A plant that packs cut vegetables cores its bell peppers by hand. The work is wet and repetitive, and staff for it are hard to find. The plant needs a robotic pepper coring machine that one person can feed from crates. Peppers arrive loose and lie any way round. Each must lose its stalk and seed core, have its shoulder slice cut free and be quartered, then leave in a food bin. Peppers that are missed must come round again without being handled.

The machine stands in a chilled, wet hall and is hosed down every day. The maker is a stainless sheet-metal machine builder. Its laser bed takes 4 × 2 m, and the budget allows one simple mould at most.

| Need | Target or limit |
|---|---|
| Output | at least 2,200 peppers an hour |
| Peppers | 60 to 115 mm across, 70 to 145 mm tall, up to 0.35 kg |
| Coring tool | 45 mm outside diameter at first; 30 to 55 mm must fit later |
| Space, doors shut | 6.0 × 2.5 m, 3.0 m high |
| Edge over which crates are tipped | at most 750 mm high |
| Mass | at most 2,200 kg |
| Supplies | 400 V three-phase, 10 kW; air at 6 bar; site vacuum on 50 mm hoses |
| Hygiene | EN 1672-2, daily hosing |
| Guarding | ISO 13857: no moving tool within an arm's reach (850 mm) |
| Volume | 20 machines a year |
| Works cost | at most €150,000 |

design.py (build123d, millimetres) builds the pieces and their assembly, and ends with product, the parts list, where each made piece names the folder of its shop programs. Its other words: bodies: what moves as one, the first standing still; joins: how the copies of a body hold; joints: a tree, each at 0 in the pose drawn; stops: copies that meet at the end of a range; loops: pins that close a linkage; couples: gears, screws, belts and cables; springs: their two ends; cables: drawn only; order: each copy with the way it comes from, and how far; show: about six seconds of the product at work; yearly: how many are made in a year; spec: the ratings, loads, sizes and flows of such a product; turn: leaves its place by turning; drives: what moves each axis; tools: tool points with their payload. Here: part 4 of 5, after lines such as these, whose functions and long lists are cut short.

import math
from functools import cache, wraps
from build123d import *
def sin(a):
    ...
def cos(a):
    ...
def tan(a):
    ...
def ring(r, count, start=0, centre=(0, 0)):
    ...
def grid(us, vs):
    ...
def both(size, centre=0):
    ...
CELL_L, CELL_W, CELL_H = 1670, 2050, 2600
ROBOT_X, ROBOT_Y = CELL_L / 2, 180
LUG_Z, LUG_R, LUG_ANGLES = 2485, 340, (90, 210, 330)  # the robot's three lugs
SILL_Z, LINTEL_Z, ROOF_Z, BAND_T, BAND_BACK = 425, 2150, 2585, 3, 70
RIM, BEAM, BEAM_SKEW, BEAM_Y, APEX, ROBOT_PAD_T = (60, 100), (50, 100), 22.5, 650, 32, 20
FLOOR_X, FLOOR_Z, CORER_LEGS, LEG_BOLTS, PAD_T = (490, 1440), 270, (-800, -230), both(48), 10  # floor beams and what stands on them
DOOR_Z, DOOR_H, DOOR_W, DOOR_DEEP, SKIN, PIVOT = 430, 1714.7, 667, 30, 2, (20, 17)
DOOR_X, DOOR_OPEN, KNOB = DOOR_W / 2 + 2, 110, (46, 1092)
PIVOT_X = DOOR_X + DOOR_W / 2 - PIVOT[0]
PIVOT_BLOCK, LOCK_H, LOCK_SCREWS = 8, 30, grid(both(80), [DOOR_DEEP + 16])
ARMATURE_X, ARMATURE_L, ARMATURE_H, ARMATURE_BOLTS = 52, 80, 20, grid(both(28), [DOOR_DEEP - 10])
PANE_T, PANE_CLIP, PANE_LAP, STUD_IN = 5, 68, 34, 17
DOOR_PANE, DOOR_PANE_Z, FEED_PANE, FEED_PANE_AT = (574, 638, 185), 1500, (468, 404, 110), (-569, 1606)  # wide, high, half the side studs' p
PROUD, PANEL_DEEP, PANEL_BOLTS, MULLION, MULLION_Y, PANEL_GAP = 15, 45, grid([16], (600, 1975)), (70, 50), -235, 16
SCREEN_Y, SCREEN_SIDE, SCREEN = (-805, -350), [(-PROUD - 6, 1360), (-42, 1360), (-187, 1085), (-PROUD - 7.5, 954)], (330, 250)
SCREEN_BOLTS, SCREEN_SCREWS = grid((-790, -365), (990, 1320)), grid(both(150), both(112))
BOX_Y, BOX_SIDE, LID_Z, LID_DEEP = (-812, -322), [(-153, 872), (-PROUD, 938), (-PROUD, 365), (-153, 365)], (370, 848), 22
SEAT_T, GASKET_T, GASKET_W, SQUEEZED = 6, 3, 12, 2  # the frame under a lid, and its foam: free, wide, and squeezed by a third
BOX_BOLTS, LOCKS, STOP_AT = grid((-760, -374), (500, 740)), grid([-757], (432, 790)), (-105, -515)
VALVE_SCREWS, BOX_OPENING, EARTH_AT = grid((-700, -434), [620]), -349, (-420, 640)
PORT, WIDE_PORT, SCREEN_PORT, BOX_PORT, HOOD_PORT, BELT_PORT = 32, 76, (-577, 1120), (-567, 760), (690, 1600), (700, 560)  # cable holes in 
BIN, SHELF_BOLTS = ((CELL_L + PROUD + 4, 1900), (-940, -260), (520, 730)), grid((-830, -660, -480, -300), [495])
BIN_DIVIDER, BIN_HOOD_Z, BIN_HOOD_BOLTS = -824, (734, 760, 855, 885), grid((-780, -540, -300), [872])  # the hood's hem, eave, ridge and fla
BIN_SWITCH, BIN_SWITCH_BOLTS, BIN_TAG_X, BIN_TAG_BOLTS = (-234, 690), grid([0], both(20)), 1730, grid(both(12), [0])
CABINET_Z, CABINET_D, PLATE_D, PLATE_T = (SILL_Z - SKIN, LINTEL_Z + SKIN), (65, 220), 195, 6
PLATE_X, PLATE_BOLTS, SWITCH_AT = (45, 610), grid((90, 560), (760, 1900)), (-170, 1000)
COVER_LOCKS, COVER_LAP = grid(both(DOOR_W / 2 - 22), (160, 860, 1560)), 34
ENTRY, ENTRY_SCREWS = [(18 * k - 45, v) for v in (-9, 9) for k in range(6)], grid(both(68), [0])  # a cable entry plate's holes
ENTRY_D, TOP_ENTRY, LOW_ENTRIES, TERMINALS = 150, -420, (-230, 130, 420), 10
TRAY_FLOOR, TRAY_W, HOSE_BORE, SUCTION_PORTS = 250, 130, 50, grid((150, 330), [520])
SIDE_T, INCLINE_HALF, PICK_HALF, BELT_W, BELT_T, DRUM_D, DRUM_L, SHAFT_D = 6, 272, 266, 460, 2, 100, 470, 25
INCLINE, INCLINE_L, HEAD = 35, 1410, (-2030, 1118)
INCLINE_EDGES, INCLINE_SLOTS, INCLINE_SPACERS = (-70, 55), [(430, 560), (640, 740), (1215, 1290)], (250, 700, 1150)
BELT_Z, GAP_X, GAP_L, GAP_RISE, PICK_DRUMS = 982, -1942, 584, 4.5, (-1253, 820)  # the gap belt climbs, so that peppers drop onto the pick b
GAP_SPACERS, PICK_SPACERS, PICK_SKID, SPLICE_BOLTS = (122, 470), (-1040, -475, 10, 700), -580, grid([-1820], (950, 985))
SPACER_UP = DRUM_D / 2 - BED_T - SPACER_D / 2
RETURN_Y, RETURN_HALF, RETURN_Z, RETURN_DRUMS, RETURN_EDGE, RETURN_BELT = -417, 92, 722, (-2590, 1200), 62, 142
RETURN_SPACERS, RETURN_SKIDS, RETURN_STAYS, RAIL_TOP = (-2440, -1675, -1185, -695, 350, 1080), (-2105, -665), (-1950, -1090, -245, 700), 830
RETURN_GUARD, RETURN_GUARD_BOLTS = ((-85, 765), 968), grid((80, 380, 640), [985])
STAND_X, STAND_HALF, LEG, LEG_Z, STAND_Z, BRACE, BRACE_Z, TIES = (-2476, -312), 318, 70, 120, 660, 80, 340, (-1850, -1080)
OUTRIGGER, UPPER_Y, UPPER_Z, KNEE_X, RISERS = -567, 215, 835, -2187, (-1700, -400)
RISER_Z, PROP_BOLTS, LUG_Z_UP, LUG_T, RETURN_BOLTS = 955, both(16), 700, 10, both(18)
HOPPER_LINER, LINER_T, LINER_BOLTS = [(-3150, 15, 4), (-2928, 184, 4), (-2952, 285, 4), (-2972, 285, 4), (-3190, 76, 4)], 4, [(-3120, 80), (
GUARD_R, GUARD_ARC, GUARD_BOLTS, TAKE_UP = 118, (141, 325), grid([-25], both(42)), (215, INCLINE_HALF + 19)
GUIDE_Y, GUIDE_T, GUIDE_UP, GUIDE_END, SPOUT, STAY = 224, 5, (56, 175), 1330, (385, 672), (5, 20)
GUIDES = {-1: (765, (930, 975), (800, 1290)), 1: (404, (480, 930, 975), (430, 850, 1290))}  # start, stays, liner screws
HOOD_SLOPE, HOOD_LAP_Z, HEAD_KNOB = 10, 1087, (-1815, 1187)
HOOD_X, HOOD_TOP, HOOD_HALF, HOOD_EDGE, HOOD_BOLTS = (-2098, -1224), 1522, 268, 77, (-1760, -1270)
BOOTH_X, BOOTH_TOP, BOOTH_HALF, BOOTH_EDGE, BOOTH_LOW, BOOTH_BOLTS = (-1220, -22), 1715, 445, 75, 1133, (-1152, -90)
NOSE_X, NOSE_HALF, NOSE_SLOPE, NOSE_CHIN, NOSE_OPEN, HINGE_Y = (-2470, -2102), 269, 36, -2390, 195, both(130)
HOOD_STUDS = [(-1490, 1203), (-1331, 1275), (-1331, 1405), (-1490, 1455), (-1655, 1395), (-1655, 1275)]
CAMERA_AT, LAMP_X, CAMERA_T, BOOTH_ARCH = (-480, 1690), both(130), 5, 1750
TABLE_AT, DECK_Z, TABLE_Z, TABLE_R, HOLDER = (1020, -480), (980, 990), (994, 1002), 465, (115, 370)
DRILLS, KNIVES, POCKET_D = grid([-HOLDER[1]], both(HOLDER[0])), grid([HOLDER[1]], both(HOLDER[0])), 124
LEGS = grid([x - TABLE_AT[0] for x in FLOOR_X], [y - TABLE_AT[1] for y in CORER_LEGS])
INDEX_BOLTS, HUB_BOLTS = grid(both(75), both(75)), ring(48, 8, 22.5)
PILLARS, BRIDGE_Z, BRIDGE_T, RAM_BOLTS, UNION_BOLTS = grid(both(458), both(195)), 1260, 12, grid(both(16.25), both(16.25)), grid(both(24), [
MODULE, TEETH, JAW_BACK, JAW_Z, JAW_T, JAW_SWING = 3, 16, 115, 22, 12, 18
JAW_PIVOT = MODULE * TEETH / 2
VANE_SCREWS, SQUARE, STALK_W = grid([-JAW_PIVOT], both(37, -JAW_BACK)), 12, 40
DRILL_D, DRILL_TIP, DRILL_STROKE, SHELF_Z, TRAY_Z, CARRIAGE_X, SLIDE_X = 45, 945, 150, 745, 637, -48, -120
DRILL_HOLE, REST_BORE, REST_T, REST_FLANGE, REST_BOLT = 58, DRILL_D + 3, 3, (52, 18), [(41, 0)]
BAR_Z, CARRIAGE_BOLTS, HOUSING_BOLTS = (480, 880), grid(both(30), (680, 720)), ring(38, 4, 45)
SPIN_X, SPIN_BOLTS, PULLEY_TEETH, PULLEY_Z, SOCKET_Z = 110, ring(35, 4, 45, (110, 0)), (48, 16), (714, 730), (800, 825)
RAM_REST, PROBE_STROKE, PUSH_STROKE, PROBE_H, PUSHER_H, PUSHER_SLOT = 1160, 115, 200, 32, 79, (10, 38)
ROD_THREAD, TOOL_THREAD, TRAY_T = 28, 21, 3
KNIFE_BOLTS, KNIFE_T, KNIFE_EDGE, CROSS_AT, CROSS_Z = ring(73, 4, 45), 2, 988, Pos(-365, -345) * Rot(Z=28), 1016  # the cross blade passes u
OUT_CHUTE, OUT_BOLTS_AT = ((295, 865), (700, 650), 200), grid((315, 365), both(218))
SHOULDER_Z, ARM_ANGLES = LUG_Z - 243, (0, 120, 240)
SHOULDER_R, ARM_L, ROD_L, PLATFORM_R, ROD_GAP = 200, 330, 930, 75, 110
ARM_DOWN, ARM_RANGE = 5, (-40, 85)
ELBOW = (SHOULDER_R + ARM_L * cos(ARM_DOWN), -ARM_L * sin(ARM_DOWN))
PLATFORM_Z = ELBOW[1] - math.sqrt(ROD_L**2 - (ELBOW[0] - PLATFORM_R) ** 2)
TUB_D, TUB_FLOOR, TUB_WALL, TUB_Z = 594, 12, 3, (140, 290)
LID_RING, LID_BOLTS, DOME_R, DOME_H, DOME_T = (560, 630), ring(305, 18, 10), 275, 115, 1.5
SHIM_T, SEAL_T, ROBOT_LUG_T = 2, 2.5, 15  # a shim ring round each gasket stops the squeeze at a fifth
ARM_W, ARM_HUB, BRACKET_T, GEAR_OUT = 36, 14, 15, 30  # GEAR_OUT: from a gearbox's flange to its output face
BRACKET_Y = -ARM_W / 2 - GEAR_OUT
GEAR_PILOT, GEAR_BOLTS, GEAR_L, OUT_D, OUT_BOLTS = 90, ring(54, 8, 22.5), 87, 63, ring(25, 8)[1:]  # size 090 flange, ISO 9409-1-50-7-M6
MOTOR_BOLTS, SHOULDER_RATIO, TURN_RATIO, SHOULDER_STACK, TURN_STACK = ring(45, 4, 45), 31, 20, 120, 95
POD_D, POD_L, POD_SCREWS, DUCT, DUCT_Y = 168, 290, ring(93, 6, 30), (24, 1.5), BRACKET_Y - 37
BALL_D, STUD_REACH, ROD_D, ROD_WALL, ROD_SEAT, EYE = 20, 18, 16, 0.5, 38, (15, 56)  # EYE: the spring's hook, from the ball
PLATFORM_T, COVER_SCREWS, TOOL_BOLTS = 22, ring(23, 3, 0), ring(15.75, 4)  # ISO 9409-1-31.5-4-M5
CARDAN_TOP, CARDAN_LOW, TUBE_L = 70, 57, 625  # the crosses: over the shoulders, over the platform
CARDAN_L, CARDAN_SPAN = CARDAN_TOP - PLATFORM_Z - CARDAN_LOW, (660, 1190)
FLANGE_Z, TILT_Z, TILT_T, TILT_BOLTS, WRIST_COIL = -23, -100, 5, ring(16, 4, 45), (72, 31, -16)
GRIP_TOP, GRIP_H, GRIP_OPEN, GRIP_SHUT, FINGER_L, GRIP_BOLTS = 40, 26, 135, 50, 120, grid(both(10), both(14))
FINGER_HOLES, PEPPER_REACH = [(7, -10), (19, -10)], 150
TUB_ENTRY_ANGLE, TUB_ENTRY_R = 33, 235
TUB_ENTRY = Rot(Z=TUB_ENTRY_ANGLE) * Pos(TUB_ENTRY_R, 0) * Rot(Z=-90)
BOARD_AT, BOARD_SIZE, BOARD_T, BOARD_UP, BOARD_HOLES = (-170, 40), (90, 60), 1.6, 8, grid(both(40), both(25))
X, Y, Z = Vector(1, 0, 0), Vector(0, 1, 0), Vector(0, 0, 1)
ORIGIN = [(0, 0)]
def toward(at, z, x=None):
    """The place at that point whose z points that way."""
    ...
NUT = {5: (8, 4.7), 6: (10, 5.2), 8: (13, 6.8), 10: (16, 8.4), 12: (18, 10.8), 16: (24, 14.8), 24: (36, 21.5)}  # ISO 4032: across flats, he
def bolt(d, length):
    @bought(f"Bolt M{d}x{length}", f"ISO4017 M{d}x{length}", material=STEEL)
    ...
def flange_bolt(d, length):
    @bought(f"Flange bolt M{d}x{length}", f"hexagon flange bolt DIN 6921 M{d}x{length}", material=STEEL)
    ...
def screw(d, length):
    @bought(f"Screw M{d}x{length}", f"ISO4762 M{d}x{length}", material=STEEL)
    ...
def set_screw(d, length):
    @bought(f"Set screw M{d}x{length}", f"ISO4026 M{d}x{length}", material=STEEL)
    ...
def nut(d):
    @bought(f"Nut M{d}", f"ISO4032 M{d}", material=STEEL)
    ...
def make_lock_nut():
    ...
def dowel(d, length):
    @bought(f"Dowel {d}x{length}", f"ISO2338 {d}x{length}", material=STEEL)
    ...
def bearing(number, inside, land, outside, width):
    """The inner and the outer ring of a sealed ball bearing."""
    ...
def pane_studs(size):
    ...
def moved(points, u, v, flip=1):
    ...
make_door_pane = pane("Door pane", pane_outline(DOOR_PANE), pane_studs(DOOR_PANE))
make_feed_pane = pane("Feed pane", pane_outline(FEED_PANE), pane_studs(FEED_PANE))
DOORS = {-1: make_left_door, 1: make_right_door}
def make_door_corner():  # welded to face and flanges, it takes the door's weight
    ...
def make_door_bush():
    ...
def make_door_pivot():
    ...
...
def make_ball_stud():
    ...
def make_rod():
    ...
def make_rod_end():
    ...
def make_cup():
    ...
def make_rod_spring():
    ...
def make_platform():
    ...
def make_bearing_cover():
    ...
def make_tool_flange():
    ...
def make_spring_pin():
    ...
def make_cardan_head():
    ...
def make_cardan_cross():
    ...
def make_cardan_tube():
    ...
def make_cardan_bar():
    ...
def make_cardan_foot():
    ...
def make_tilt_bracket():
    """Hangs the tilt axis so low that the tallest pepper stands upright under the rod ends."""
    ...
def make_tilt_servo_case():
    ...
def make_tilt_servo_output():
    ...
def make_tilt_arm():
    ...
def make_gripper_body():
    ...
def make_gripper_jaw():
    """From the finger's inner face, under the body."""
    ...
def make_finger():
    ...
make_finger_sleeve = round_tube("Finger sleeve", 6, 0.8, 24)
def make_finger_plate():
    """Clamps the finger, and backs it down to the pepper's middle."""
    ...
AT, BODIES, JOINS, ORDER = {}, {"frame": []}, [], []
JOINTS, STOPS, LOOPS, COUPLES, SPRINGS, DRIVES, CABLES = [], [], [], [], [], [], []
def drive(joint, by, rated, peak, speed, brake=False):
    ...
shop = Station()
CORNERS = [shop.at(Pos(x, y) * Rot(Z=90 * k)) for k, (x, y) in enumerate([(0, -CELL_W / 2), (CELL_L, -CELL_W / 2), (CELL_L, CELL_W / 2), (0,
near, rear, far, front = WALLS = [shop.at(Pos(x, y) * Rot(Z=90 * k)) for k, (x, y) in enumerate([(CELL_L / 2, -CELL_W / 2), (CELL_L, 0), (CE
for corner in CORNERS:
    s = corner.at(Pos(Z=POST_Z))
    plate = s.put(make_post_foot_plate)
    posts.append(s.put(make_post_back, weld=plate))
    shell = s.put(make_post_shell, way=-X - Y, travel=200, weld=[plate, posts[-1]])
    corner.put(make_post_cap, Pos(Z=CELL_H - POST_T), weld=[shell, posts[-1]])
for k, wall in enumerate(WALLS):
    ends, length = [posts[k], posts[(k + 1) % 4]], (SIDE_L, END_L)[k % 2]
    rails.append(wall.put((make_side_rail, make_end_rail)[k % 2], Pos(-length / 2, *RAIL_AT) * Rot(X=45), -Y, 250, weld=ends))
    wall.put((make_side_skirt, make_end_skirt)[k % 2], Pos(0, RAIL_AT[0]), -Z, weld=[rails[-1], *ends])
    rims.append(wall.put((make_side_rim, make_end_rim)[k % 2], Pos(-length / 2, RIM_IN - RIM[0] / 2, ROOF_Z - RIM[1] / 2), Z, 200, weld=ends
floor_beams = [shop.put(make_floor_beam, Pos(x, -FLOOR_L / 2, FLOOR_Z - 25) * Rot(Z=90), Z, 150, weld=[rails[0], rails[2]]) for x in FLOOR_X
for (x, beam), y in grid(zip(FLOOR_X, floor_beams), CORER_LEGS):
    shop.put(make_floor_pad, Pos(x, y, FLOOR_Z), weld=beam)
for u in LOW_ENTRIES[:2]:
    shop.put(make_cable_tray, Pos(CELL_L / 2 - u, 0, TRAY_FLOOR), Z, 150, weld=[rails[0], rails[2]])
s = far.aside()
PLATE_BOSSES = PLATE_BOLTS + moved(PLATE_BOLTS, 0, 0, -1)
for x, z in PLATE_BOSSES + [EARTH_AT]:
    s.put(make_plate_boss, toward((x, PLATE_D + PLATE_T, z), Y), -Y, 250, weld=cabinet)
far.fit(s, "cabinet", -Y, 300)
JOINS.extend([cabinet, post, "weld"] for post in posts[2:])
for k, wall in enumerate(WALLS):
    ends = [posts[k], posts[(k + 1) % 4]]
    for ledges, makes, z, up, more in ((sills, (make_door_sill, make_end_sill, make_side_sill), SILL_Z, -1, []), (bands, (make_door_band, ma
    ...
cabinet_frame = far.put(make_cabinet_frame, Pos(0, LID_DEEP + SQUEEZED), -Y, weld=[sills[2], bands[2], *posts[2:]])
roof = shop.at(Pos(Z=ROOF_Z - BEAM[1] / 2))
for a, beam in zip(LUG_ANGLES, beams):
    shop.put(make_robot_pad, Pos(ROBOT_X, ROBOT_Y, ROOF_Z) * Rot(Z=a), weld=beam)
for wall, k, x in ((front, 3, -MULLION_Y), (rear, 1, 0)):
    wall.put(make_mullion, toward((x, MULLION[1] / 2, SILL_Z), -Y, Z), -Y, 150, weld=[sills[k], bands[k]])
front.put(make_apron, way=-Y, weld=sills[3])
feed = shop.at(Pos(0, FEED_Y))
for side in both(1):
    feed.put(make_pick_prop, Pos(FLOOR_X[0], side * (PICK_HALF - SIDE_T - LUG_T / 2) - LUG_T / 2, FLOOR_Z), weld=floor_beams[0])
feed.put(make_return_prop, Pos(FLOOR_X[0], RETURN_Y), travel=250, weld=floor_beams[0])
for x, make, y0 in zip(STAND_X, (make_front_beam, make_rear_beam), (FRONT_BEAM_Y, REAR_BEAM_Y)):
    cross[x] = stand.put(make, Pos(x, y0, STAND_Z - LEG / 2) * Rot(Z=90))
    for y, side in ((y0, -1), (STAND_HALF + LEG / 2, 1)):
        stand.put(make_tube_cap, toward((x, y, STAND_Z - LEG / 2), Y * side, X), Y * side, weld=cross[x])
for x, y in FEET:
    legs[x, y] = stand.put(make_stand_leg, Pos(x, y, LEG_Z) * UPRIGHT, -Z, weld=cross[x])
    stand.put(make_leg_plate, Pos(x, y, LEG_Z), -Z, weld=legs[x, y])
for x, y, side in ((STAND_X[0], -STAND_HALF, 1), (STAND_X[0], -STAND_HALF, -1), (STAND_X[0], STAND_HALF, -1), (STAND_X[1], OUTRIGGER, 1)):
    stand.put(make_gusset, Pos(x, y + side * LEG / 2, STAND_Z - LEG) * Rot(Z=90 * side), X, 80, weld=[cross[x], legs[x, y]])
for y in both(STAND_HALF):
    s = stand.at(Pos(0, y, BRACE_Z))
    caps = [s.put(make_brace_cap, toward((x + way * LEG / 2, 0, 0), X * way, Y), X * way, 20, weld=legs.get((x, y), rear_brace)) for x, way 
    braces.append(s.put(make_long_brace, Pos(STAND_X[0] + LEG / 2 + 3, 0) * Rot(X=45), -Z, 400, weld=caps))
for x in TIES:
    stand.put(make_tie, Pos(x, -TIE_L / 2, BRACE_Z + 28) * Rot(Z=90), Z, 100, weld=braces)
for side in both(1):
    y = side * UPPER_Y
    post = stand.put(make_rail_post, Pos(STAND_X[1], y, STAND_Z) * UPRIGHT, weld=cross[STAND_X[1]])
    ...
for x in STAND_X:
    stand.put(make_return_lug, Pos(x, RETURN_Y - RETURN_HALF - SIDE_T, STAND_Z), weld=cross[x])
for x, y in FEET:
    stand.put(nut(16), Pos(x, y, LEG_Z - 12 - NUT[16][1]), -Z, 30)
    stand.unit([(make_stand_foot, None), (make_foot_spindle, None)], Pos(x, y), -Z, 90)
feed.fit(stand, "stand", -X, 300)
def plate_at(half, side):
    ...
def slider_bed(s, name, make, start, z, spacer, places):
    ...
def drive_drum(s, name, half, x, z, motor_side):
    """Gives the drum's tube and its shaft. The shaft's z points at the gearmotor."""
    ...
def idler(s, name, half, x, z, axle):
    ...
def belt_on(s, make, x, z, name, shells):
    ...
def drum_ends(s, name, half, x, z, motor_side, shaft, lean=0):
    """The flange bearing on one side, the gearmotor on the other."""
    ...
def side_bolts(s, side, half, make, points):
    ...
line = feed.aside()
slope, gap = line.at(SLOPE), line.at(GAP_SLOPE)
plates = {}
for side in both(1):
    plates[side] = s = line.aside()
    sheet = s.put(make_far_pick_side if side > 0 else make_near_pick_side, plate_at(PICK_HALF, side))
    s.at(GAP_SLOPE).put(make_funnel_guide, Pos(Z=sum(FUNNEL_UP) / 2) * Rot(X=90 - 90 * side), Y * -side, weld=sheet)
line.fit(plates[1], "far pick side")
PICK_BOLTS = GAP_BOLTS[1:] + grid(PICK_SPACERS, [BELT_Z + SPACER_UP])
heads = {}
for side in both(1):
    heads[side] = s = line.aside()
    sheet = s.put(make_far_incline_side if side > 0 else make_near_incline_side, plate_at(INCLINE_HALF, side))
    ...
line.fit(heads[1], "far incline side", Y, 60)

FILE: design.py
slider_bed(gap, "gap", make_gap_bed, 0, 0, make_pick_spacer, GAP_SPACERS)
slider_bed(line, "pick", make_pick_bed, PICK_DRUMS[0], BELT_Z, make_pick_spacer, PICK_SPACERS)
line.put(make_pick_skid, Pos(PICK_SKID, 0, BELT_Z - SKID_DOWN), -Y, 600)
DRIVEN = {"incline": (INCLINE_HALF, *HEAD), "gap belt": (INCLINE_HALF, GAP_X, BELT_Z), "pick belt": (PICK_HALF, PICK_DRUMS[1], BELT_Z)}
drums = {name: drive_drum(line, name, *at, 1) for name, at in DRIVEN.items()}
idlers = {
    "incline": idler(slope, "incline", INCLINE_HALF, 0, 0, make_tail_axle),
    "gap belt": idler(gap, "gap belt", PICK_HALF, GAP_L, 0, make_pick_axle),
    "pick belt": idler(line, "pick belt", PICK_HALF, PICK_DRUMS[0], BELT_Z, make_pick_axle),
}
for s, make, x, z, name in ((slope, make_incline_belt, 0, 0, "incline"), (gap, make_gap_belt, 0, 0, "gap belt"), (line, make_pick_belt, PICK_DRUMS[0], BELT_Z, "pick belt")):
    belt_on(s, make, x, z, name, [drums[name][0], idlers[name]])
line.fit(plates[-1], "near pick side", -Y, 250)
line.fit(heads[-1], "near incline side", -Y, 100)
for side in both(1):
    side_bolts(line, side, PICK_HALF, bolt(8, 20), PICK_BOLTS)
    side_bolts(line, side, PICK_HALF, bolt(8, 25), [(PICK_SKID, BELT_Z - SKID_DOWN)])
    side_bolts(line, side, PICK_HALF, bolt(10, 20), PICK_AXLES)
    side_bolts(line, side, INCLINE_HALF, bolt(8, 20), [up_slope(s, SPACER_UP) for s in INCLINE_SPACERS])
    side_bolts(line, side, INCLINE_HALF, bolt(8, 25), GAP_BOLTS[:1])
    side_bolts(line, side, INCLINE_HALF, bolt(6, 12), SPLICE_BOLTS)
MOTORS = {name: drum_ends(line, name, *at, 1, drums[name][1], lean) for (name, at), lean in zip(DRIVEN.items(), (180, 90, 180))}

s = slope.aside()
guard = s.put(make_tail_guard)
for side in both(1):
    s.put(make_guard_cheek, Pos(0, side * (INCLINE_HALF + 1.5) - 1.5), Y * side, weld=guard)
slope.fit(s, "tail guard", -X, 200)
for side in both(1):
    side_bolts(slope, side, INCLINE_HALF + 3, bolt(6, 10), GUARD_BOLTS)
    rod = slope.at(toward((TAKE_UP[0], side * TAKE_UP[1], 0), X))
    rod.put(nut(12), Pos(Z=-NUT[12][1]), -Z, 30)
    rod.put(make_take_up_rod, Pos(Z=45), Z, 290)
    rod.put(nut(12), Pos(Z=12), Z, 50)
s = line.aside()
hopper = s.put(make_hopper)
for x, side in grid(STAYS, both(1)):
    s.put(STAYS[x], Pos(x, 0) * Rot(Z=90 + 90 * side), Y * side, weld=hopper)
s.put(make_hopper_heel, way=-X, weld=hopper)
for side in both(1):
    wall, inward, outward = s.at(hopper_wall(side)), *("+z", "-z")[::side]
    wall.put(make_hopper_liner, Pos(Z=side * (SKIN + LINER_T / 2)), Z * side)
    wall.screws(flange_bolt(5, 12), inward, side * (SKIN + LINER_T), LINER_BOLTS)
    wall.nuts(outward, 0, LINER_BOLTS)
line.fit(s, "hopper", Z, 300)
for side in both(1):
    side_bolts(line, side, INCLINE_HALF + STAY[0], bolt(6, 12), [(x, slope_z(x, 35)) for x in STAYS])
    wall, liner, holes = GUIDE_PIECES[side]
    s = slope.aside()
    sheet = s.put(wall)
    for x in GUIDES[side][1]:
        s.put(make_guide_stay, Pos(x, 0) * Rot(Z=90 + 90 * side), Y * side, weld=sheet)
    s.put(liner, way=Y * -side)
    s.screws(flange_bolt(5, 10), "-y" if side > 0 else "+y", side * (GUIDE_Y - LINER_T), holes)
    slope.fit(s, wall.name.lower(), [X * 60, Z * 150])
    side_bolts(slope, side, INCLINE_HALF + STAY[0], bolt(6, 12), grid(GUIDES[side][1], [35]))
feed.steps.append({"group": "feed line", "steps": line.steps})
feed.step(["@feed line"], [Z * 110, X * -1700])
for side in both(1):
    side_bolts(feed, side, PICK_HALF, bolt(8, 16), grid(RISERS, [RISER_Z]))
    side_bolts(feed.through(X * -150, Z * 200), side, PICK_HALF, bolt(8, 16), moved(grid(PROP_BOLTS, [0]), FLOOR_X[0], RISER_Z))
    side_bolts(feed.through(X * -70), side, INCLINE_HALF, bolt(8, 16), [(STAND_X[0], LUG_Z_UP)])

back = feed.aside(Pos(0, RETURN_Y))
back.put(make_far_return_side, plate_at(RETURN_HALF, 1))
slider_bed(back, "return", make_return_bed, RETURN_DRUMS[0], RETURN_Z, make_return_spacer, RETURN_SPACERS)
back.step([back.copy(make_return_skid, Pos(x, 0, RETURN_Z - SKID_DOWN)) for x in RETURN_SKIDS], -Y, 200)
shell, shaft = drive_drum(back, "return belt", RETURN_HALF, RETURN_DRUMS[0], RETURN_Z, -1)
belt_on(back, make_return_belt, RETURN_DRUMS[0], RETURN_Z, "return belt", [shell, idler(back, "return belt", RETURN_HALF, RETURN_DRUMS[1], RETURN_Z, make_return_axle)])
s = back.aside()
sheet = s.put(make_near_return_side, plate_at(RETURN_HALF, -1))
stays = [s.put(make_rail_stay, Pos(x, -RETURN_HALF - 8), -Y, weld=sheet) for x in RETURN_STAYS]
s.put(make_return_rail, Pos(0, -RETURN_HALF), Y, weld=stays + [sheet])
back.fit(s, "near return side", -Y, 120)
for side in both(1):
    side_bolts(back, side, RETURN_HALF, bolt(8, 20), grid(RETURN_SPACERS, [RETURN_Z + SPACER_UP]))
    side_bolts(back, side, RETURN_HALF, bolt(8, 25), grid(RETURN_SKIDS, [RETURN_Z - SKID_DOWN]))
    side_bolts(back, side, RETURN_HALF, bolt(10, 20), [(RETURN_DRUMS[1], RETURN_Z)])
MOTORS["return belt"] = drum_ends(back, "return belt", RETURN_HALF, RETURN_DRUMS[0], RETURN_Z, -1, shaft)
feed.steps.append({"group": "side belt", "steps": back.steps})
feed.step(["@side belt"], [Z * 70, Y * -20, Z * 900])
feed.screws(bolt(6, 12), "-y", RETURN_Y - RETURN_HALF - SIDE_T, RETURN_LUGS)
feed.put(make_return_chute, way=Z, travel=200)
feed.screws(bolt(6, 8), "-y", PICK_HALF - SIDE_T - SKIN, CHUTE_BOLTS)
feed.put(make_return_guard, way=[Y * -20, Z * 300])
feed.through(Z * 200, X * -800).screws(bolt(6, 8), "-y", -PICK_HALF - SKIN, RETURN_GUARD_BOLTS)


# ---- Corer: built on its own legs, then lifted in through the door opening
corer = shop.at(Pos(*TABLE_AT))
bench = corer.aside()
deck = bench.put(make_deck)
corer_legs = [bench.put(make_corer_leg, Pos(x, y, FLOOR_Z + PAD_T + 8) * Rot(Y=-90), -Z, weld=deck) for x, y in LEGS]
for (x, y), leg in zip(LEGS, corer_legs):
    bench.put(make_corer_foot, Pos(x, y, FLOOR_Z + PAD_T), -Z, weld=leg)
for z in BAR_Z:
    bench.put(make_slide_bar, Pos(LEGS[0][0] + 30, 0, z), X, weld=corer_legs[:2])
bench.put(make_blade_post, Pos(Z=DECK_Z[1]) * CROSS_AT, weld=deck)
for place in rest_places():
    s = bench.at(place * Pos(Z=DECK_Z[0]))
    s.put(make_drill_rest, way=-Z, travel=30)
    s.screws(flange_bolt(6, 10), "-z", -REST_T, REST_BOLT)

for k, at in enumerate(DRILLS, 1):
    lift, spin, motor = f"drill feed {k}", f"drill {k}", f"drill motor {k}"
    s = bench.aside(Pos(*at), lift)
    slide = s.unit([(make_drill_slide, "frame"), (make_drill_carriage, lift)])
    s.put(make_drill_bracket, way=X)
    s.screws(screw(6, 16), "+x", CARRIAGE_X + 5, CARRIAGE_BOLTS[1::2], travel=220)
    cartridge = s.aside(Pos(Z=SHELF_Z))
    housing = cartridge.put(make_spindle_housing)
    inner, outer = bearing(6810, 50, 55, 65, 7)
    upper = cartridge.unit([(inner, spin), (outer, lift)], Pos(Z=39), -Z)
    cartridge.put(make_bearing_spacer, Pos(Z=7), -Z)
    lower = cartridge.unit([(inner, spin), (outer, lift)], way=-Z)
    s.fit(cartridge, f"spindle housing {k}", Z)
    s.screws(screw(5, 14), "-z", SHELF_Z - 5, HOUSING_BOLTS)
    big = s.put(make_spindle_pulley, way=[Z * -12, X * 200], body=spin)
    s.put(make_spindle, way=Z, travel=160, body=spin, press=[upper[0], lower[0]])
    JOINS.extend([pair[1], housing, "press"] for pair in (upper, lower))
    s.screws(set_screw(5, 8), "-y", -33, [(0, PULLEY_Z[0] - 6)], spin, 40)
    s.put(make_drill, Pos(Z=SOCKET_Z[0]), body=spin)
    s.screws(set_screw(6, 6), "-y", -DRILL_D / 2 - 6, [(0, sum(SOCKET_Z) / 2)], spin, 30)
    spin_motor = s.unit([(make_spindle_motor, lift), (make_spindle_motor_rotor, motor)], Pos(SPIN_X, 0, SHELF_Z))
    s.screws(screw(5, 20), "+z", SHELF_Z + 7, SPIN_BOLTS, travel=90)
    s.nuts("-z", SHELF_Z - 5, SPIN_BOLTS)
    drill_belt = s.put(make_drill_belt, way=[Z * -90, X * 200])
    small = s.put(make_motor_pulley, Pos(SPIN_X, 0), -Z, 40, motor)
    s.screws(set_screw(5, 6), "-y", -11.5, [(SPIN_X, PULLEY_Z[0] - 6)], motor, 50)
    mouth = s.aside()
    spigot = mouth.put(make_suction_spigot, Pos(Z=TRAY_Z + TRAY_T))
    mouth.put(make_spigot_bracket, way=-Z, travel=110, weld=spigot)
    mouth.put(make_suction_seal, Pos(Z=TRAY_Z + TRAY_T + 22), press=spigot)
    s.fit(mouth, f"suction mouth {k}", [Z * -45, X * 150])
    s.screws(screw(6, 16), "+x", CARRIAGE_X + 5 + TRAY_T, CARRIAGE_BOLTS[::2], travel=220)
    bench.fit(s, f"drill unit {k}", X, 150)
    bench.at(Pos(*at)).screws(screw(6, 20), "-x", SLIDE_X - 10, grid(both(20), BAR_Z))
    s.joint(lift, "slide", "frame", (CARRIAGE_X - 28, 0, sum(CARRIAGE_Z) / 2), Z, [0, DRILL_STROKE])
    s.joint(motor, "hinge", lift, (SPIN_X, 0, SHELF_Z + 30), Z)
    s.joint(spin, "hinge", lift, (0, 0, SHELF_Z + 23), Z)
    COUPLES.append({"follows": spin, "drive": motor, "between": [big, small], "belt": drill_belt})
    STOPS.extend({"joint": lift, "at": end, "between": slide[::-1]} for end in (0, DRILL_STROKE))
    drive(lift, slide, 600, 1800, 400, True)
    drive(motor, spin_motor, 0.95, 2.8, 18000)

drive("table", bench.unit([(make_table_drive, "frame"), (make_table_drive_output, "table")], Pos(Z=DECK_Z[0]), -Z), 140, 400, 180, True)
bench.screws(bolt(10, 30), "-z", DECK_Z[0] - 20, INDEX_BOLTS)
bench.joint("table", "hinge", "frame", Z * DECK_Z[0], Z)
for at in KNIVES:
    s = bench.at(Pos(*at, DECK_Z[0]))
    knife = s.aside()
    knife.put(make_knife_ledge, Pos(Z=-6))
    knife.put(make_knife_seat, Pos(Z=-3))
    knife.put(make_lower_blade, toward((0, KNIFE_T / 2, 0), -Y, X))
    knife.put(make_upper_blade, toward((-KNIFE_T / 2, 0, 0), X, Y))
    s.fit(knife, f"star knife {KNIVES.index(at) + 1}", -Z, 40)
    s.screws(bolt(6, 12), "-z", -6, KNIFE_BOLTS)
bench.put(make_table, body="table")
for k, place in enumerate(holder_places(), 1):
    s, driven, geared = bench.at(place * Pos(Z=TABLE_Z[1]), "table"), f"holder {k}", f"holder {k} mate"
    actuator = s.unit([(make_holder_actuator, "table"), (make_holder_vane, driven)], Pos(-JAW_PIVOT, -JAW_BACK))
    s.screws(screw(5, 12), "+z", 4, VANE_SCREWS, travel=30)
    left = s.put(make_driven_jaw, Pos(-JAW_PIVOT, -JAW_BACK, JAW_Z), body=driven)
    s.screws(flange_bolt(6, 10), "+z", JAW_Z + JAW_T, [(-JAW_PIVOT, -JAW_BACK)], driven)
    s.put(make_jaw_spacer, Pos(JAW_PIVOT, -JAW_BACK))
    right = s.put(make_geared_jaw, Pos(JAW_PIVOT, -JAW_BACK, JAW_Z), body=geared)
    s.put(make_jaw_pivot, Pos(JAW_PIVOT, -JAW_BACK))
    s.joint(driven, "hinge", "table", (-JAW_PIVOT, -JAW_BACK, JAW_Z / 2), -Z, [0, JAW_SWING])
    s.joint(geared, "hinge", "table", (JAW_PIVOT, -JAW_BACK, JAW_Z + JAW_T / 2), Z, [0, JAW_SWING])
    COUPLES.append({"follows": geared, "drive": driven, "ratio": 1, "between": [right, left]})
    drive(driven, actuator, 4, 4, 90)
bench.unit([(make_union_rotor, "table"), (make_union_housing, "frame")], Pos(Z=TABLE_Z[1]))
bench.screws(bolt(8, 35), "+z", TABLE_Z[1] + 10, HUB_BOLTS, "table", 280)
cross_knife = bench.at(Pos(Z=CROSS_Z) * CROSS_AT)
cross_knife.put(make_cross_blade)
cross_knife.screws(bolt(6, 12), "+z", KNIFE_T, CROSS_BOLTS)
bench.step([bench.copy(make_pillar, Pos(x, y, DECK_Z[1])) for x, y in PILLARS])
bench.screws(bolt(12, 30), "-z", DECK_Z[0], PILLARS, singly=True)
top = bench.aside(Pos(Z=BRIDGE_Z + BRIDGE_T))
top.put(make_bridge, Pos(Z=-BRIDGE_T))
# The probes work at 1 bar, the pushers at 6
for word, places, (barrel, rod), tool, high, stroke, force in (("probe", DRILLS, PROBE_RAM, make_probe_pad, PROBE_H, PROBE_STROKE, 80), ("pusher", KNIVES, PUSH_RAM, make_pusher, PUSHER_H, PUSH_STROKE, 450)):
    for k, at in enumerate(places, 1):
        s, name = top.at(Pos(*at)), f"{word} {k}"
        cylinder = s.unit([(barrel, "frame"), (rod, name)], travel=130)
        s.screws(screw(6, 25), "-z", -BRIDGE_T, RAM_BOLTS)
        s.put(make_lock_nut, Pos(Z=RAM_REST + high - BRIDGE_Z - BRIDGE_T), -Z, 30, name)
        s.put(tool, Pos(Z=RAM_REST - BRIDGE_Z - BRIDGE_T), -Z, 30, name)
        s.joint(name, "slide", "frame", Z * 14, -Z, [0, stroke])
        STOPS.extend({"joint": name, "at": end, "between": cylinder[::-1]} for end in (0, stroke))
        drive(name, cylinder, force, 480, 500)
bench.fit(top, "bridge", Z, 150)
bench.screws(bolt(12, 30), "+z", BRIDGE_Z + BRIDGE_T, PILLARS)
bench.screws(screw(6, 25), "+z", BRIDGE_Z + BRIDGE_T, UNION_BOLTS)
corer.steps.append({"group": "corer", "steps": bench.steps})
corer.step(["@corer"], [Z * 170, Y * -1100])
corer.screws(bolt(8, 16), "+z", FLOOR_Z + PAD_T + 8, [(x, y + v) for x, y in LEGS for v in LEG_BOLTS], travel=250, singly=True)
corer.put(make_product_chute, way=[Z * -30, Y * -20, X * 400])
corer.screws(bolt(6, 10), "-z", DECK_Z[0] - SKIN, OUT_BOLTS_AT, travel=280, singly=True)


# ---- Robot: the tub is welded and fitted out on the bench, then lifted up under the roof's pads
robot = shop.at(Pos(ROBOT_X, ROBOT_Y, SHOULDER_Z))
head = robot.aside()
tub_floor = head.put(make_tub_floor, Pos(Z=TUB_Z[0]))
for a in ARM_ANGLES:
    s = head.at(Rot(Z=a) * Pos(SHOULDER_R, BRACKET_Y, 0))
    bracket = s.put(make_shoulder_bracket, toward((0, 0, 0), Y, -X), -Z, weld=tub_floor)
    pod = s.put(make_pod, way=-Y, weld=bracket)
    s.put(make_duct, Pos(0, DUCT_Y - BRACKET_Y, POD_D / 2 - 2), Z, 80, weld=[tub_floor, pod])
    s.put(make_pod_ring, toward((0, -POD_L, 0), -Y, X), -Y, weld=pod)
tub_wall = head.put(make_tub_wall, Pos(Z=TUB_Z[0]), weld=tub_floor)
for a in LUG_ANGLES:
    head.at(Rot(Z=a)).put(make_lug, Pos(Z=LUG_Z - SHOULDER_Z), X, weld=tub_wall)
head.put(make_lid_ring, Pos(Z=TUB_Z[1]), weld=tub_wall)


def geared_servo(s, joint, gears, motor, ratio, span, through, clock=0):
    """Bolts a servo to its gearbox, and that to a plate of thickness `through` on z = 0. Gives stator and rotor."""
    set_, rotor_body = s.aside(), f"{joint} rotor"
    case, output, sun = set_.step([set_.copy(gears[0]), set_.copy(gears[1], Rot(Z=clock), joint), set_.copy(gears[2], body=rotor_body)])
    stator, rotor, *_ = set_.unit(zip(motor, ("frame", rotor_body, "frame", "frame")), Pos(Z=-GEAR_L), -Z, 50)
    JOINS.append([rotor, sun, "press"])  # the gearbox's clamping hub
    set_.screws(screw(6, 20), "-z", -GEAR_L - 10, MOTOR_BOLTS)
    s.fit(set_, f"{joint} drive", -Z, 330)
    s.screws(screw(6, 25 if through > 12 else 20), "+z", through, GEAR_BOLTS, travel=45)
    MOTORS[joint] = s.at(Pos(Z=-GEAR_L))
    s.joint(joint, "hinge", "frame", Z * GEAR_OUT, Z, span)
    s.joint(rotor_body, "hinge", "frame", Z * (-GEAR_L - 40), Z)
    COUPLES.append({"follows": rotor_body, "drive": joint, "ratio": ratio, "between": [sun, output], "unit": True})
    return stator, rotor


# The controller keeps the platform within its zone of 1100 across and off the cabinet; one arm run alone to its end would take it beyond
for k, a in enumerate(ARM_ANGLES, 1):
    s = head.at(Rot(Z=a) * toward((SHOULDER_R, BRACKET_Y, 0), Y, -X))
    span = [end - ARM_DOWN for end in ARM_RANGE]
    drive(f"arm {k}", geared_servo(s, f"arm {k}", SHOULDER_GEARBOX, SHOULDER_SERVO, SHOULDER_RATIO, span, BRACKET_T, 180 + ARM_DOWN), 90, 250, 580, True)
    s.put(make_shoulder_seal, Pos(Z=7), Z, 30, press=f"Shoulder bracket-{k}")
    back = s.at(Pos(Z=-POD_L - 6) * Rot(Y=180))
    back.put(make_pod_shim)
    back.put(make_pod_gasket)
    back.put(make_pod_lid, Pos(Z=SHIM_T))
    back.screws(bolt(5, 10), "+z", SHIM_T + DOME_T, POD_SCREWS)
turn = head.at(Pos(Z=TUB_Z[0]) * Rot(X=180))
drive("turn", geared_servo(turn, "turn", TURN_GEARBOX, TURN_SERVO, TURN_RATIO, [-180, 180], TUB_FLOOR), 12.5, 12.5, 900, True)  # its drive limits the torque, to spare the cardan shaft
tub_entry = head.at(Pos(Z=TUB_Z[0] - TUB_FLOOR) * TUB_ENTRY * Rot(X=180))
tub_entry.put(make_entry_plate)
tub_entry.screws(screw(5, 16), "+z", 8, ENTRY_SCREWS)
board = head.at(Pos(*BOARD_AT, TUB_Z[0] + BOARD_UP))
board.step([board.copy(make_standoff, Pos(u, v, -BOARD_UP)) for u, v in BOARD_HOLES])
board.put(make_brake_board)
board.screws(screw(3, 6), "+z", BOARD_T, BOARD_HOLES)
s = head.at(Pos(Z=TUB_Z[1] + 8))
s.put(make_lid_shim, travel=120)
s.put(make_lid_gasket, travel=120)
s.put(make_dome, Pos(Z=SHIM_T), travel=120)
s.screws(bolt(6, 12), "+z", SHIM_T + DOME_T, LID_BOLTS)
robot.fit(head, "robot head", -Z, 600)
for a in LUG_ANGLES:
    robot.at(Rot(Z=a)).put(make_lug_sleeve, Pos(LUG_R, 0, LUG_Z + ROBOT_LUG_T - SHOULDER_Z), [Y * 90, Z * 150])
robot.screws(bolt(12, 120), "+z", ROOF_Z + ROBOT_PAD_T - SHOULDER_Z, ring(LUG_R, 3, LUG_ANGLES[0]))

for k, a in enumerate(ARM_ANGLES, 1):
    s = robot.through(Z * -450).at(Rot(Z=a) * toward((SHOULDER_R, -ARM_W / 2, 0), Y, (cos(ARM_DOWN), 0, -sin(ARM_DOWN))), f"arm {k}")
    arm = s.aside()
    upper = arm.put(make_upper_arm)
    arm.put(make_elbow_bar, Pos(ARM_L, 0, ARM_W / 2), Z, 80, press=upper)
    arm.screws(set_screw(5, 6), "+x", ARM_L + 16, [(0, ARM_W / 2)], travel=20)
    for side in both(1):
        arm.put(make_ball_stud, toward((ARM_L, 0, ARM_W / 2 + side * ROD_GAP / 2), Z * side), Z * side, 20)
    arm.put(dowel(6, 16), Pos(25, 0, -7), -Z, 20, press=upper)
    s.fit(arm, f"upper arm {k}", Z, 20)
    s.screws(screw(6, 25), "+z", ARM_HUB, OUT_BOLTS, travel=60)

low = robot.at(Pos(Z=PLATFORM_Z), "platform")
hand = low.aside()
platform = hand.put(make_platform)
inner, outer = bearing(6804, 20, 23.8, 32, 7)
wrist_rings = [hand.unit([(inner, "flange"), (outer, "platform")], Pos(Z=PLATFORM_T / 2 - z), Z, 30) for z in (14, 7)]
hand.put(make_bearing_cover, Pos(Z=PLATFORM_T / 2))
hand.screws(screw(4, 10), "+z", PLATFORM_T / 2 + 2, COVER_SCREWS)
tool_flange = hand.put(make_tool_flange, way=-Z, body="flange", press=[pair[0] for pair in wrist_rings])
JOINS.extend([pair[1], platform, "press"] for pair in wrist_rings)
for a, side in grid(ARM_ANGLES, both(1)):
    hand.at(Rot(Z=a)).put(make_ball_stud, toward((PLATFORM_R, side * ROD_GAP / 2, 0), Y * side), Y * side, 17)
hand.put(dowel(5, 12), Pos(*ring(15.75, 1, 45)[0], FLANGE_Z - TILT_T), -Z, 20, "flange", press=tool_flange)
hand.put(make_tilt_bracket, way=-Z, body="flange")
hand.screws(screw(5, 12), "-z", FLANGE_Z - TILT_T, TOOL_BOLTS, "flange")
tilt = hand.at(Pos(Z=TILT_Z), "tilt")
drive("tilt", tilt.unit([(make_tilt_servo_case, "flange"), (make_tilt_servo_output, "tilt")], way=Y, travel=80), 5, 12.5, 600, True)
tilt.screws(screw(4, 12), "-y", -34 - TILT_T, TILT_BOLTS, "flange")
grip = tilt.aside()
jaw_at = [Rot(Z=turn_) * Pos(0, GRIP_OPEN / 2, -GRIP_TOP - GRIP_H) for turn_ in (0, 180)]
gripper, *jaws = grip.step([grip.copy(make_gripper_body, Pos(Z=-GRIP_TOP)), *[grip.copy(make_gripper_jaw, at, f"finger {k}") for k, at in enumerate(jaw_at, 1)]])
for k, at in enumerate(jaw_at, 1):
    s = grip.at(at, f"finger {k}")
    s.put(make_finger, Location(Plane.YZ), X)
    s.step([s.copy(make_finger_sleeve, toward((-12, *at), X)) for at in FINGER_HOLES], X, 30)
    s.put(make_finger_plate, Location(Plane.YZ.offset(12)), X)
    s.screws(screw(4, 30), "+x", 13.5, FINGER_HOLES)
    s.joint(f"finger {k}", "slide", "tilt", (0, 0, 9), -Y, [0, (GRIP_OPEN - GRIP_SHUT) / 2])
    drive(f"finger {k}", (gripper, jaws[k - 1]), 30, 30, 300)  # one piston moves both jaws through a rack
    STOPS.extend({"joint": f"finger {k}", "at": end, "between": [jaws[k - 1], gripper]} for end in (0, (GRIP_OPEN - GRIP_SHUT) / 2))
grip.put(make_tilt_arm)
grip.screws(screw(4, 10), "+z", 4 - GRIP_TOP, GRIP_BOLTS)
tilt.fit(grip, "gripper", Y, 120)
tilt.screws(screw(4, 12), "+y", 34, TILT_BOLTS)

robot.step([
    robot.copy(make_cardan_head, Pos(Z=CARDAN_TOP), "turn"), robot.copy(make_cardan_cross, Pos(Z=CARDAN_TOP), "upper cross"),
    robot.copy(make_cardan_tube, Pos(Z=CARDAN_TOP), "shaft tube"), low.copy(make_cardan_bar, Pos(Z=CARDAN_LOW), "shaft bar"),
    low.copy(make_cardan_cross, Pos(Z=CARDAN_LOW), "lower cross"), low.copy(make_cardan_foot, Pos(Z=CARDAN_LOW), "flange"),
], -Z, 270)
robot.screws(screw(6, 20), "-z", CARDAN_TOP + 32, OUT_BOLTS[::2], "turn", 300)
low.fit(hand, "hand", -Z, 40)
low.put(make_spring_pin, toward((0, -12, PLATFORM_T / 2 + 11), Y), Y, 26, "flange", press=tool_flange)

RODS = {}
for k, a in enumerate(ARM_ANGLES, 1):
    s = robot.at(Rot(Z=a))
    along = Vector(ELBOW[0] - PLATFORM_R, 0, ELBOW[1] - PLATFORM_Z).normalized()
    RODS[k] = pair = []
    for side, letter in ((-1, "a"), (1, "b")):
        body = f"rod {k}{letter}"
        r = s.at(toward((PLATFORM_R, side * ROD_GAP / 2, PLATFORM_Z), along, Y.cross(along) * side), body)
        rod = r.aside()
        thin_tube = rod.put(make_rod)
        for end in (Location(), Pos(Z=ROD_L) * Rot(Y=180)):
            rod_end = rod.at(end).put(make_rod_end, way=-Z, travel=40, glue=thin_tube)
            rod.at(end).put(make_cup, toward((0, 0, 0), Y), -Y, 20, snap=rod_end)
        r.through(Z * -130, *[r.way(Y) * 240] * (k == 3)).fit(rod, body, Y, 70)
        r.joint(body, "ball", f"arm {k}", Z * ROD_L, Y, {"tilt": [-45, 45], "lean": [-45, 45], "turn": [-120, 120]})
        if body == "rod 1a":
            r.joint("platform", "ball", body, (0, 0, 0), Y, {"tilt": [-45, 45], "lean": [-45, 45], "turn": [-120, 120]})
        else:
            LOOPS.append({"between": [body, "platform"], "at": r.point(0, 0, 0), "axis": r.way(Y), "type": "ball"})
        pair.append(r)
    for z in (EYE[1], ROD_L - EYE[1]):
        spring = pair[0].put(make_rod_spring, toward((0, -EYE[0] - 4, z), -Y), -X, 150)
        SPRINGS.append({"copy": spring, "from": [pair[0].body, pair[0].point(0, -EYE[0] - 4, z)], "to": [pair[1].body, pair[1].point(0, -EYE[0] - 4, z)]})

robot.joint("upper cross", "hinge", "turn", Z * CARDAN_TOP, X, [-40, 40])
robot.joint("shaft tube", "hinge", "upper cross", Z * CARDAN_TOP, Y, [-40, 40])
robot.joint("shaft bar", "slide", "shaft tube", Z * (CARDAN_TOP - TUBE_L + 25), -Z, [round(end - CARDAN_L) for end in CARDAN_SPAN])
low.joint("flange", "hinge", "platform", Z * 4, -Z)
low.joint("lower cross", "hinge", "flange", Z * CARDAN_LOW, X, [-40, 40])
LOOPS.extend({"between": ["shaft bar", "lower cross"], "at": low.point(0, ear, CARDAN_LOW), "axis": Y} for ear in both(11))
low.joint("tilt", "hinge", "flange", Z * TILT_Z, Y, [-100, 100])
TOOLS = [{"on": gripper, "at": low.point(0, 0, TILT_Z - PEPPER_REACH), "payload_kg": 0.35}]


# ---- Cabinet
for make in (make_left_mounting_plate, make_right_mounting_plate):
    far.put(make, Pos(0, PLATE_D), -Y, 300)
far.screws(bolt(8, 20), "-y", PLATE_D, PLATE_BOSSES, travel=250)
far.step([far.copy(make, Pos(x, PLATE_D, z)) for make, x, z in DEVICES.values()], -Y, 300)
far.screws(screw(5, 10), "-y", PLATE_D - 3, [at for d in DEVICES.values() for at in device_screws(*d)], travel=250)
ENTRIES = [far.at(Pos(TOP_ENTRY, ENTRY_D, CABINET_Z[1] - SKIN) * Rot(X=180)), *[far.at(Pos(x, ENTRY_D, CABINET_Z[0] + SKIN)) for x in LOW_ENTRIES]]
for s in ENTRIES:
    s.put(make_entry_plate, way=[Z * 60, s.way(Y).dot(Y) * Y * 300])
    s.screws(screw(5, 16), "+z", 8, ENTRY_SCREWS, travel=60)
    s.through(Y * -130).nuts("-z", -SKIN, ENTRY_SCREWS)
earth = far.at(toward((EARTH_AT[0], PLATE_D + PLATE_T, EARTH_AT[1]), -Y, X))
earth.put(make_earth_lug, travel=250)
earth.screws(bolt(8, 12), "+z", 1.5, ORIGIN, travel=250)


def close_lid(s, name, make, gasket, seat, locks, switch=None, hooks=()):
    """The lid's face lies on y = 0. Its sleeves stop on the seat, with the foam squeezed."""
    s.put(gasket, Pos(0, LID_DEEP + SQUEEZED), -Y, glue=seat)
    lid = s.aside()
    sheet = lid.put(make)
    lid.step([lid.copy(make_lock_sleeve, toward((u, SKIN, z), Y), weld=sheet) for u, z in locks], Y, 30)
    for z in hooks:
        lid.put(make_lid_hook, Pos(Z=z), Y, weld=sheet)
    if switch:
        lid.put(make_switch_handle, toward((switch[0], 0, switch[1]), -Y, X), -Y, 100)
        lid.put(make_switch_nut, toward((switch[0], 0, switch[1]), -Y, X), Y, 100)
    s.fit(lid, name, [X * 10, Y * -100] if hooks else -Y)
    s.step([s.copy(make_lid_lock, toward((u, 0, z), -Y)) for u, z in locks], -Y, 40)


close_lid(far.at(Pos(-DOOR_X, 0, DOOR_Z)), "left cover", make_left_cover, make_cover_gasket, cabinet_frame, COVER_LOCKS, *moved([SWITCH_AT], DOOR_X, -DOOR_Z))
close_lid(far.at(Pos(DOOR_X, 0, DOOR_Z)), "right cover", make_right_cover, make_cover_gasket, cabinet_frame, COVER_LOCKS)


# ---- Panels, windows, screen and control box
def glaze(s, make, size, u, z, flip):
    studs = moved(pane_studs(size), u, z, flip)
    s.put(make, toward((u, 0, z), -Y, X * flip), -Y)
    s.screws(flange_bolt(5, 12), "-y", -PANE_T, studs)
    s.nuts("+y", SKIN, studs)


def line_ports(s, hole, *ports):
    s.step([s.copy(grommet(hole), toward((-y, 0, z), Y)) for y, z in ports], -Y, 20)


def bolt_panel(s, span, long_side=0):
    for u, way in zip(span, (1, -1)):
        s.through(s.way(Y) * 300).screws(bolt(5, 25 if way == long_side else 8), "+x" if way > 0 else "-x", u + way * SKIN, moved(PANEL_BOLTS, PROUD, 0), travel=125, singly=True)


front_skin, rear_skin = front.at(Pos(0, -PROUD)), rear.at(Pos(0, -PROUD))
front_skin.through(Z * 950).put(make_tunnel_panel, way=-Y, travel=100)
front_skin.step([front_skin.copy(make_panel_spacer, toward((TUNNEL_SPAN[1], u + PROUD, z), X)) for u, z in PANEL_BOLTS], -Y, 80)
bolt_panel(front_skin, TUNNEL_SPAN, -1)
line_ports(front_skin, PORT, HOOD_PORT, BELT_PORT)
s = front_skin.aside()
s.put(make_screen_panel)
glaze(s, make_feed_pane, FEED_PANE, -FEED_PANE_AT[0], FEED_PANE_AT[1], -1)
line_ports(s, PORT, SCREEN_PORT)
line_ports(s, WIDE_PORT, BOX_PORT)
front_skin.fit(s, "screen panel", -Y)
bolt_panel(front_skin, SCREEN_SPAN)
s = rear_skin.aside()
s.put(make_chute_panel)
glaze(s, make_door_pane, DOOR_PANE, REAR_PANE_Y, DOOR_PANE_Z, 1)
rear_skin.fit(s, "chute panel", -Y, 300)
s = rear_skin.aside()
sheet = s.put(make_rear_panel)
for y, z in SUCTION_PORTS:
    s.put(make_suction_port, toward((y, 0, z), Y), -Y, weld=sheet)
rear_skin.fit(s, "rear panel", -Y)
for span in (CHUTE_SPAN, REAR_SPAN):
    bolt_panel(rear_skin, span)
shelf = shop.put(make_bin_shelf, way=X)
shop.screws(bolt(5, 10), "+x", CELL_L + PROUD + 3, SHELF_BOLTS)
shop.through(X * -180).nuts("-x", CELL_L + PROUD - SKIN, SHELF_BOLTS)
shop.put(make_bin_hood, way=X, travel=250)
shop.screws(bolt(5, 10), "+x", CELL_L + PROUD + SKIN, BIN_HOOD_BOLTS)
shop.through(X * -100).nuts("-x", CELL_L + PROUD - SKIN, BIN_HOOD_BOLTS)
s = shop.at(Pos(CELL_L + PROUD, *BIN_SWITCH))
s.put(make_bin_switch, way=X)
s.through(X * -100).screws(bolt(5, 10), "-x", -SKIN, BIN_SWITCH_BOLTS)
s = shop.aside()
s.put(make_bin, rests=shelf)
tag = s.at(Pos(BIN_TAG_X, BIN[1][1], BIN_SWITCH[1]))
tag.put(make_bin_tag, way=Y)
tag.screws(flange_bolt(5, 12), "-y", -4, BIN_TAG_BOLTS)
shop.fit(s, "bin", X, 250)

s = shop.aside()
housing = s.put(make_screen_housing)
cheeks = [s.put(make_screen_cheek, Pos(0, y), Y * side, weld=housing) for y, side in ((SCREEN_Y[0], -1), (SCREEN_Y[1] - SKIN, 1))]
s.put(make_screen_back, way=X, weld=cheeks)
s.at(SCREEN_FACE).put(make_touchscreen)
s.at(SCREEN_FACE).screws(screw(4, 8), "-z", -SKIN, SCREEN_SCREWS)
shop.fit(s, "screen", -X, 60)
shop.screws(bolt(6, 8), "+x", SKIN - PROUD, SCREEN_BOLTS, travel=250)

s = shop.aside()
box = s.put(make_control_box)
cheeks = [s.put(make_box_cheek, Pos(0, y), Y * side, weld=box) for y, side in ((BOX_Y[0], -1), (BOX_Y[1] - SKIN, 1))]
box_front = s.put(make_box_front, way=-X, weld=[box, *cheeks])
s.at(STOP_FACE).put(make_stop_collar)
s.at(STOP_FACE).put(make_stop_button)
s.through(Z * -120).at(STOP_FACE).put(make_stop_contacts, way=-Z, travel=20)
shop.fit(s, "control box", -X, 60)
shop.screws(bolt(5, 10), "-x", -PROUD - SKIN, BOX_BOLTS, travel=200)
shop.put(make_valve_terminal, way=-X, travel=200)
shop.screws(screw(5, 20), "-x", -PROUD - SKIN - 8, VALVE_SCREWS, travel=200)
shop.through(X * 200).nuts("+x", SKIN - PROUD, BOX_BOLTS + VALVE_SCREWS)
s = shop.at(Pos(BOX_SIDE[0][0] - SEAT_T - SQUEEZED - LID_DEEP, sum(BOX_Y) / 2, LID_Z[0]) * Rot(Z=-90))
close_lid(s, "box lid", make_box_lid, make_box_gasket, box_front, moved(LOCKS, sum(BOX_Y) / 2, -LID_Z[0], -1), hooks=[z - LID_Z[0] for _, z in LOCKS])

# ---- Doors
lock = near.put(make_guard_lock, Pos(Z=LINTEL_Z), -Y, 120)
near.screws(screw(5, 40), "-z", LINTEL_Z - LOCK_H, LOCK_SCREWS)
near.through(Y * 135, Z * -400).nuts("+z", LINTEL_Z + BAND_T, LOCK_SCREWS)

near.put(make_guard_lock, Pos(Z=SILL_Z + LOCK_H), -Y, 120)
near.screws(screw(5, 40), "+z", SILL_Z + LOCK_H, LOCK_SCREWS)
near.through(Y * 135, Z * 400).nuts("-z", SILL_Z - BAND_T, LOCK_SCREWS)
for side, make in DOORS.items():
    body = f"{'left' if side < 0 else 'right'} door"
    s = near.aside(body=body)
    leaf = s.put(make, Pos(side * DOOR_X, 0, DOOR_Z))
    for z, up in ((DOOR_Z, 1), (DOOR_Z + DOOR_H, -1)):
        s.put(make_door_corner, toward((side * PIVOT_X, PIVOT[1], z + up * SKIN), Z * up, X * up), Y, weld=leaf)
        s.put(make_door_bush, toward((side * PIVOT_X, PIVOT[1], z - up * 5), Z * up), Z * -up, 20, press=leaf)  # shut in by its flange and the pivot
        s.put(make_lock_armature, Pos(side * ARMATURE_X, 0, z + up * (SKIN + ARMATURE_H / 2)), Y)
        s.screws(bolt(5, 10), "-z" if up > 0 else "+z", z, moved(ARMATURE_BOLTS, side * ARMATURE_X, 0))
    glaze(s, make_door_pane, DOOR_PANE, side * DOOR_X, DOOR_PANE_Z, -side)
    if side > 0:
        s.put(make_knob, toward((KNOB[0], 0, KNOB[1]), -Y), -Y)
        s.screws(bolt(6, 12), "+y", SKIN, [KNOB])
    near.fit(s, body, -Y, 100)
    for z, up in ((SILL_Z, -1), (LINTEL_Z, 1)):
        near.through(Y * 135).put(make_door_pivot, toward((side * PIVOT_X, PIVOT[1], z + up * (BAND_T + PIVOT_BLOCK)), Z * up), Z * up, 26)
    near.joint(body, "hinge", "frame", (side * PIVOT_X, PIVOT[1], DOOR_Z), Z * side, [0, DOOR_OPEN], holds_by="hand")  # shut, it is held at head and foot by the guard locks
    STOPS.append({"joint": body, "at": 0, "between": [leaf, lock]})


# ---- Hoods
def close_hatch(word, half):
    x, low, eave, grip = HATCHES[word]
    s = feed.aside(Pos(0, -half))
    s.put(HATCH_PIECES[word])
    if word == "Hood":
        s.put(make_hood_pane, toward((0, 0, 0), -Y, X), -Y)
        s.screws(flange_bolt(5, 12), "-y", -PANE_T, HOOD_STUDS)
        s.nuts("+y", SKIN, HOOD_STUDS)
    feed.fit(s, f"{word.lower()} hatch", -Y)
    feed.put(make_hatch_grip, Pos(grip, -half, low), -Y)
    under, over = hatch_screws(x, low, eave, grip)
    feed.screws(bolt(5, 10), "-y", -half - SKIN, under)
    feed.screws(bolt(5, 8), "-y", -half, over)


s = feed.aside()
booth = s.put(make_booth)
s.put(make_booth_frame, Pos(0, SKIN - BOOTH_HALF), Y, 100, weld=booth)
s.put(make_camera_bridge, Pos(CAMERA_AT[0], 0, CAMERA_AT[1]), -Z, 800, weld=booth)
ends = [s.put(make, Pos(x, 0), way, weld=booth) for make, x, way in zip((make_booth_front, make_booth_back), BOOTH_X, (-X, X))]
for turn_ in (0, 180):
    s.put(make_booth_floor, Pos(sum(BOOTH_X) / 2, 0) * Rot(Z=turn_), -Z, weld=[booth, *ends])
eye = s.at(Pos(CAMERA_AT[0], 0, CAMERA_AT[1]))
eye.step([eye.copy(make_camera), *[eye.copy(make_light_bar, Pos(x, 0)) for x in LAMP_X]], [Z * -50, Y * -800])
eye.through(Z * -150).screws(screw(5, 10), "-z", -5, CAMERA_SCREWS + [at for x in LAMP_X for at in moved(LAMP_SCREWS, x, 0)])
s.put(make_curtain, Pos(BOOTH_X[0], 0), X, 1300)
s.put(make_curtain_strip, Pos(BOOTH_X[0], 0), X, 1300)
s.screws(bolt(5, 12), "+x", BOOTH_X[0] + 5, CURTAIN_BOLTS)
s.nuts("-x", BOOTH_X[0] - SKIN, CURTAIN_BOLTS)
feed.fit(s, "booth", Z, 300)

s = feed.aside()
first_hood = s.put(make_hood)
s.put(make_hood_frame, Pos(0, SKIN - HOOD_HALF), Y, 100, weld=first_hood)
s.put(make_hook, toward((HOOK_AT[0], -HOOD_HALF, HOOK_AT[1]), -Y, X), -Y, weld=first_hood)
nose_pin = Vector(HOOD_X[0] - 2, 0, HOOD_TOP + HINGE_UP)
nose = s.put(make_nose, way=-X, body="nose")
nose_z = lambda x: HOOD_TOP - (NOSE_X[1] - x) * tan(NOSE_SLOPE)
s.put(make_handle, Pos(-2335, 0, nose_z(-2335)) * Rot(Y=-NOSE_SLOPE), Z - X, body="nose", weld=nose)
s.put(make_handle, Pos(-2345, -NOSE_HALF, 1185) * Rot(Y=-NOSE_SLOPE) * Rot(X=90), -Y, body="nose", weld=nose)
for y in HINGE_Y:
    pin_leaf, eye_leaf = s.unit([(make_hinge_pin_leaf, "frame"), (make_hinge_eye_leaf, "nose")], Pos(nose_pin + Y * y))
    JOINS.extend([[pin_leaf, first_hood, "weld"], [eye_leaf, nose, "weld"]])
feed.fit(s, "hood", Z, 400)
feed.joint("nose", "hinge", "frame", nose_pin, Y, [0, NOSE_OPEN], holds_by="hand")
STOPS.append({"joint": "nose", "at": 0, "between": [nose, "Near incline side-1"]})
for side in both(1):
    side_bolts(feed, side, HOOD_HALF, bolt(6, 8), grid(HOOD_BOLTS, [HOOD_LAP_Z]))
    for x in BOOTH_BOLTS:
        side_bolts(feed.through(X * (sum(BOOTH_X) / 2 - x)), side, HOOD_HALF, bolt(6, 8), [(x, HOOD_LAP_Z)])
close_hatch("Hood", HOOD_HALF)
for word in ("First booth", "Second booth"):
    close_hatch(word, BOOTH_HALF)


# ---- Cables and hoses. Their ties, hose clips and plugs are left off
POWER, SIGNAL, MAINS, AIR = "#e8731c rubber", "#3a9a4a rubber", "black rubber", "#2a6cff plastic"


def cable(d, finish, *runs):
    """Straight runs from corner to corner, with bends of 3.5 diameters where there is room."""
    corners = [corner for run in runs for corner in run]
    legs = [b[1] - a[1] for a, b in zip(corners, corners[1:])]
    through = [[*corners[0], legs[0].normalized()]]
    for k, ((body, p), a, b) in enumerate(zip(corners[1:], legs, legs[1:])):
        room = min(a.length * (0.9 if k == 0 else 0.48), b.length * (0.9 if k == len(legs) - 2 else 0.48))
        back = min(max(3.5 * d * tan(a.get_angle(b) / 2), d), room)
        through += [[body, p - a.normalized() * back, a.normalized()], [body, p + b.normalized() * back, b.normalized()]]
    CABLES.append({"d": d, "finish": finish, "through": through + [[*corners[-1], legs[-1].normalized()]]})


def loom(start, *corners):
    """The way of one cable of a bundle: from `start`, beside the line through the corners."""
    corners, points = [Vector(c) for c in corners], [start]
    offset = start - corners[0]
    for a, b, c in zip(corners, corners[1:], corners[2:]):
        u = (b - a).normalized()
        mitre = u + (c - b).normalized()
        points.append(b + offset - u * (offset.dot(mitre) / u.dot(mitre)))
        offset -= mitre * (2 * offset.dot(mitre) / mitre.dot(mitre))
    return shop.via(*points, corners[-1] + offset)


def terminal(name, up, k=0):
    """From a device's upper or lower terminals to the room behind the cabinet's covers."""
    make, u, z = DEVICES[name]
    _, h, deep = make.size
    u, v, z = u + 14 * k, PLATE_D + 16 - deep, z + up * (h / 2 + TERMINALS)
    return far.via((u, v, z), (u, v, z + up * 40), (u, 42, z + up * 120))


def leave(source, entry, hole, *corners):
    """Out of the cabinet by a hole of an entry plate, and on in that plate's bundle."""
    s, (u, v) = ENTRIES[entry], ENTRY[hole]
    start, middle = s.point(u, v, 80), s.point(0, 0, 80)
    return source + shop.via((start.X, CELL_W / 2 - 42, s.point(0, 0, 175).Z)) + loom(start, middle, (middle.X, middle.Y, corners[0][2]), *corners)


for d, finish, up, chain in (
    (10, MAINS, 1, ("mains", "drill feed 2", "drill feed 1", "table")), (8, MAINS, 1, ("mains", "pick belt", "gap belt", "incline", "return belt")),
    (10, MAINS, -1, ("mains", "supply", "turn", "arm 3", "arm 2", "arm 1")), (8, MAINS, 1, ("supply", "48 V drives", "controller", "safety")),
):
    for a, b in zip(chain, chain[1:]):
        cable(d, finish, terminal(a, 1 if a == "mains" else up, 1), terminal(b, up, -1)[::-1])
FIELDBUS = ("return belt", "incline", "gap belt", "pick belt", "safety", "controller", "48 V drives", "drill feed 2", "drill feed 1", "table", "arm 1", "arm 2", "arm 3", "turn")
for a, b in zip(FIELDBUS, FIELDBUS[1:]):
    cable(6, SIGNAL, terminal(a, 1 if DEVICES[a][2] < 1200 else -1, 0.25), terminal(b, 1 if DEVICES[b][2] < 1200 else -1, -0.25)[::-1])
cable(5, "#b8c832 rubber", terminal("mains", -1, -6), earth.via((90, 0, 90), (70, 0, 4), (22, 0, 4)))  # earth
cable(6, MAINS, terminal("safety", 1, -2), terminal("mains", 1, 5)[::-1])  # the contactors' coils and mirror contacts

# Over the cell
HIGH, TOP_X, TOP_Y = SHOULDER_Z + 48, CELL_L / 2 - TOP_ENTRY, CELL_W / 2 - ENTRY_D
TUB_MOUTH = tub_entry.point(0, 0, 0)
TO_TUB = [(TOP_X, ROBOT_Y + (TOP_X - ROBOT_X) * tan(TUB_ENTRY_ANGLE), HIGH), (TUB_MOUTH.X, TUB_MOUTH.Y, HIGH), TUB_MOUTH + Z * 85]
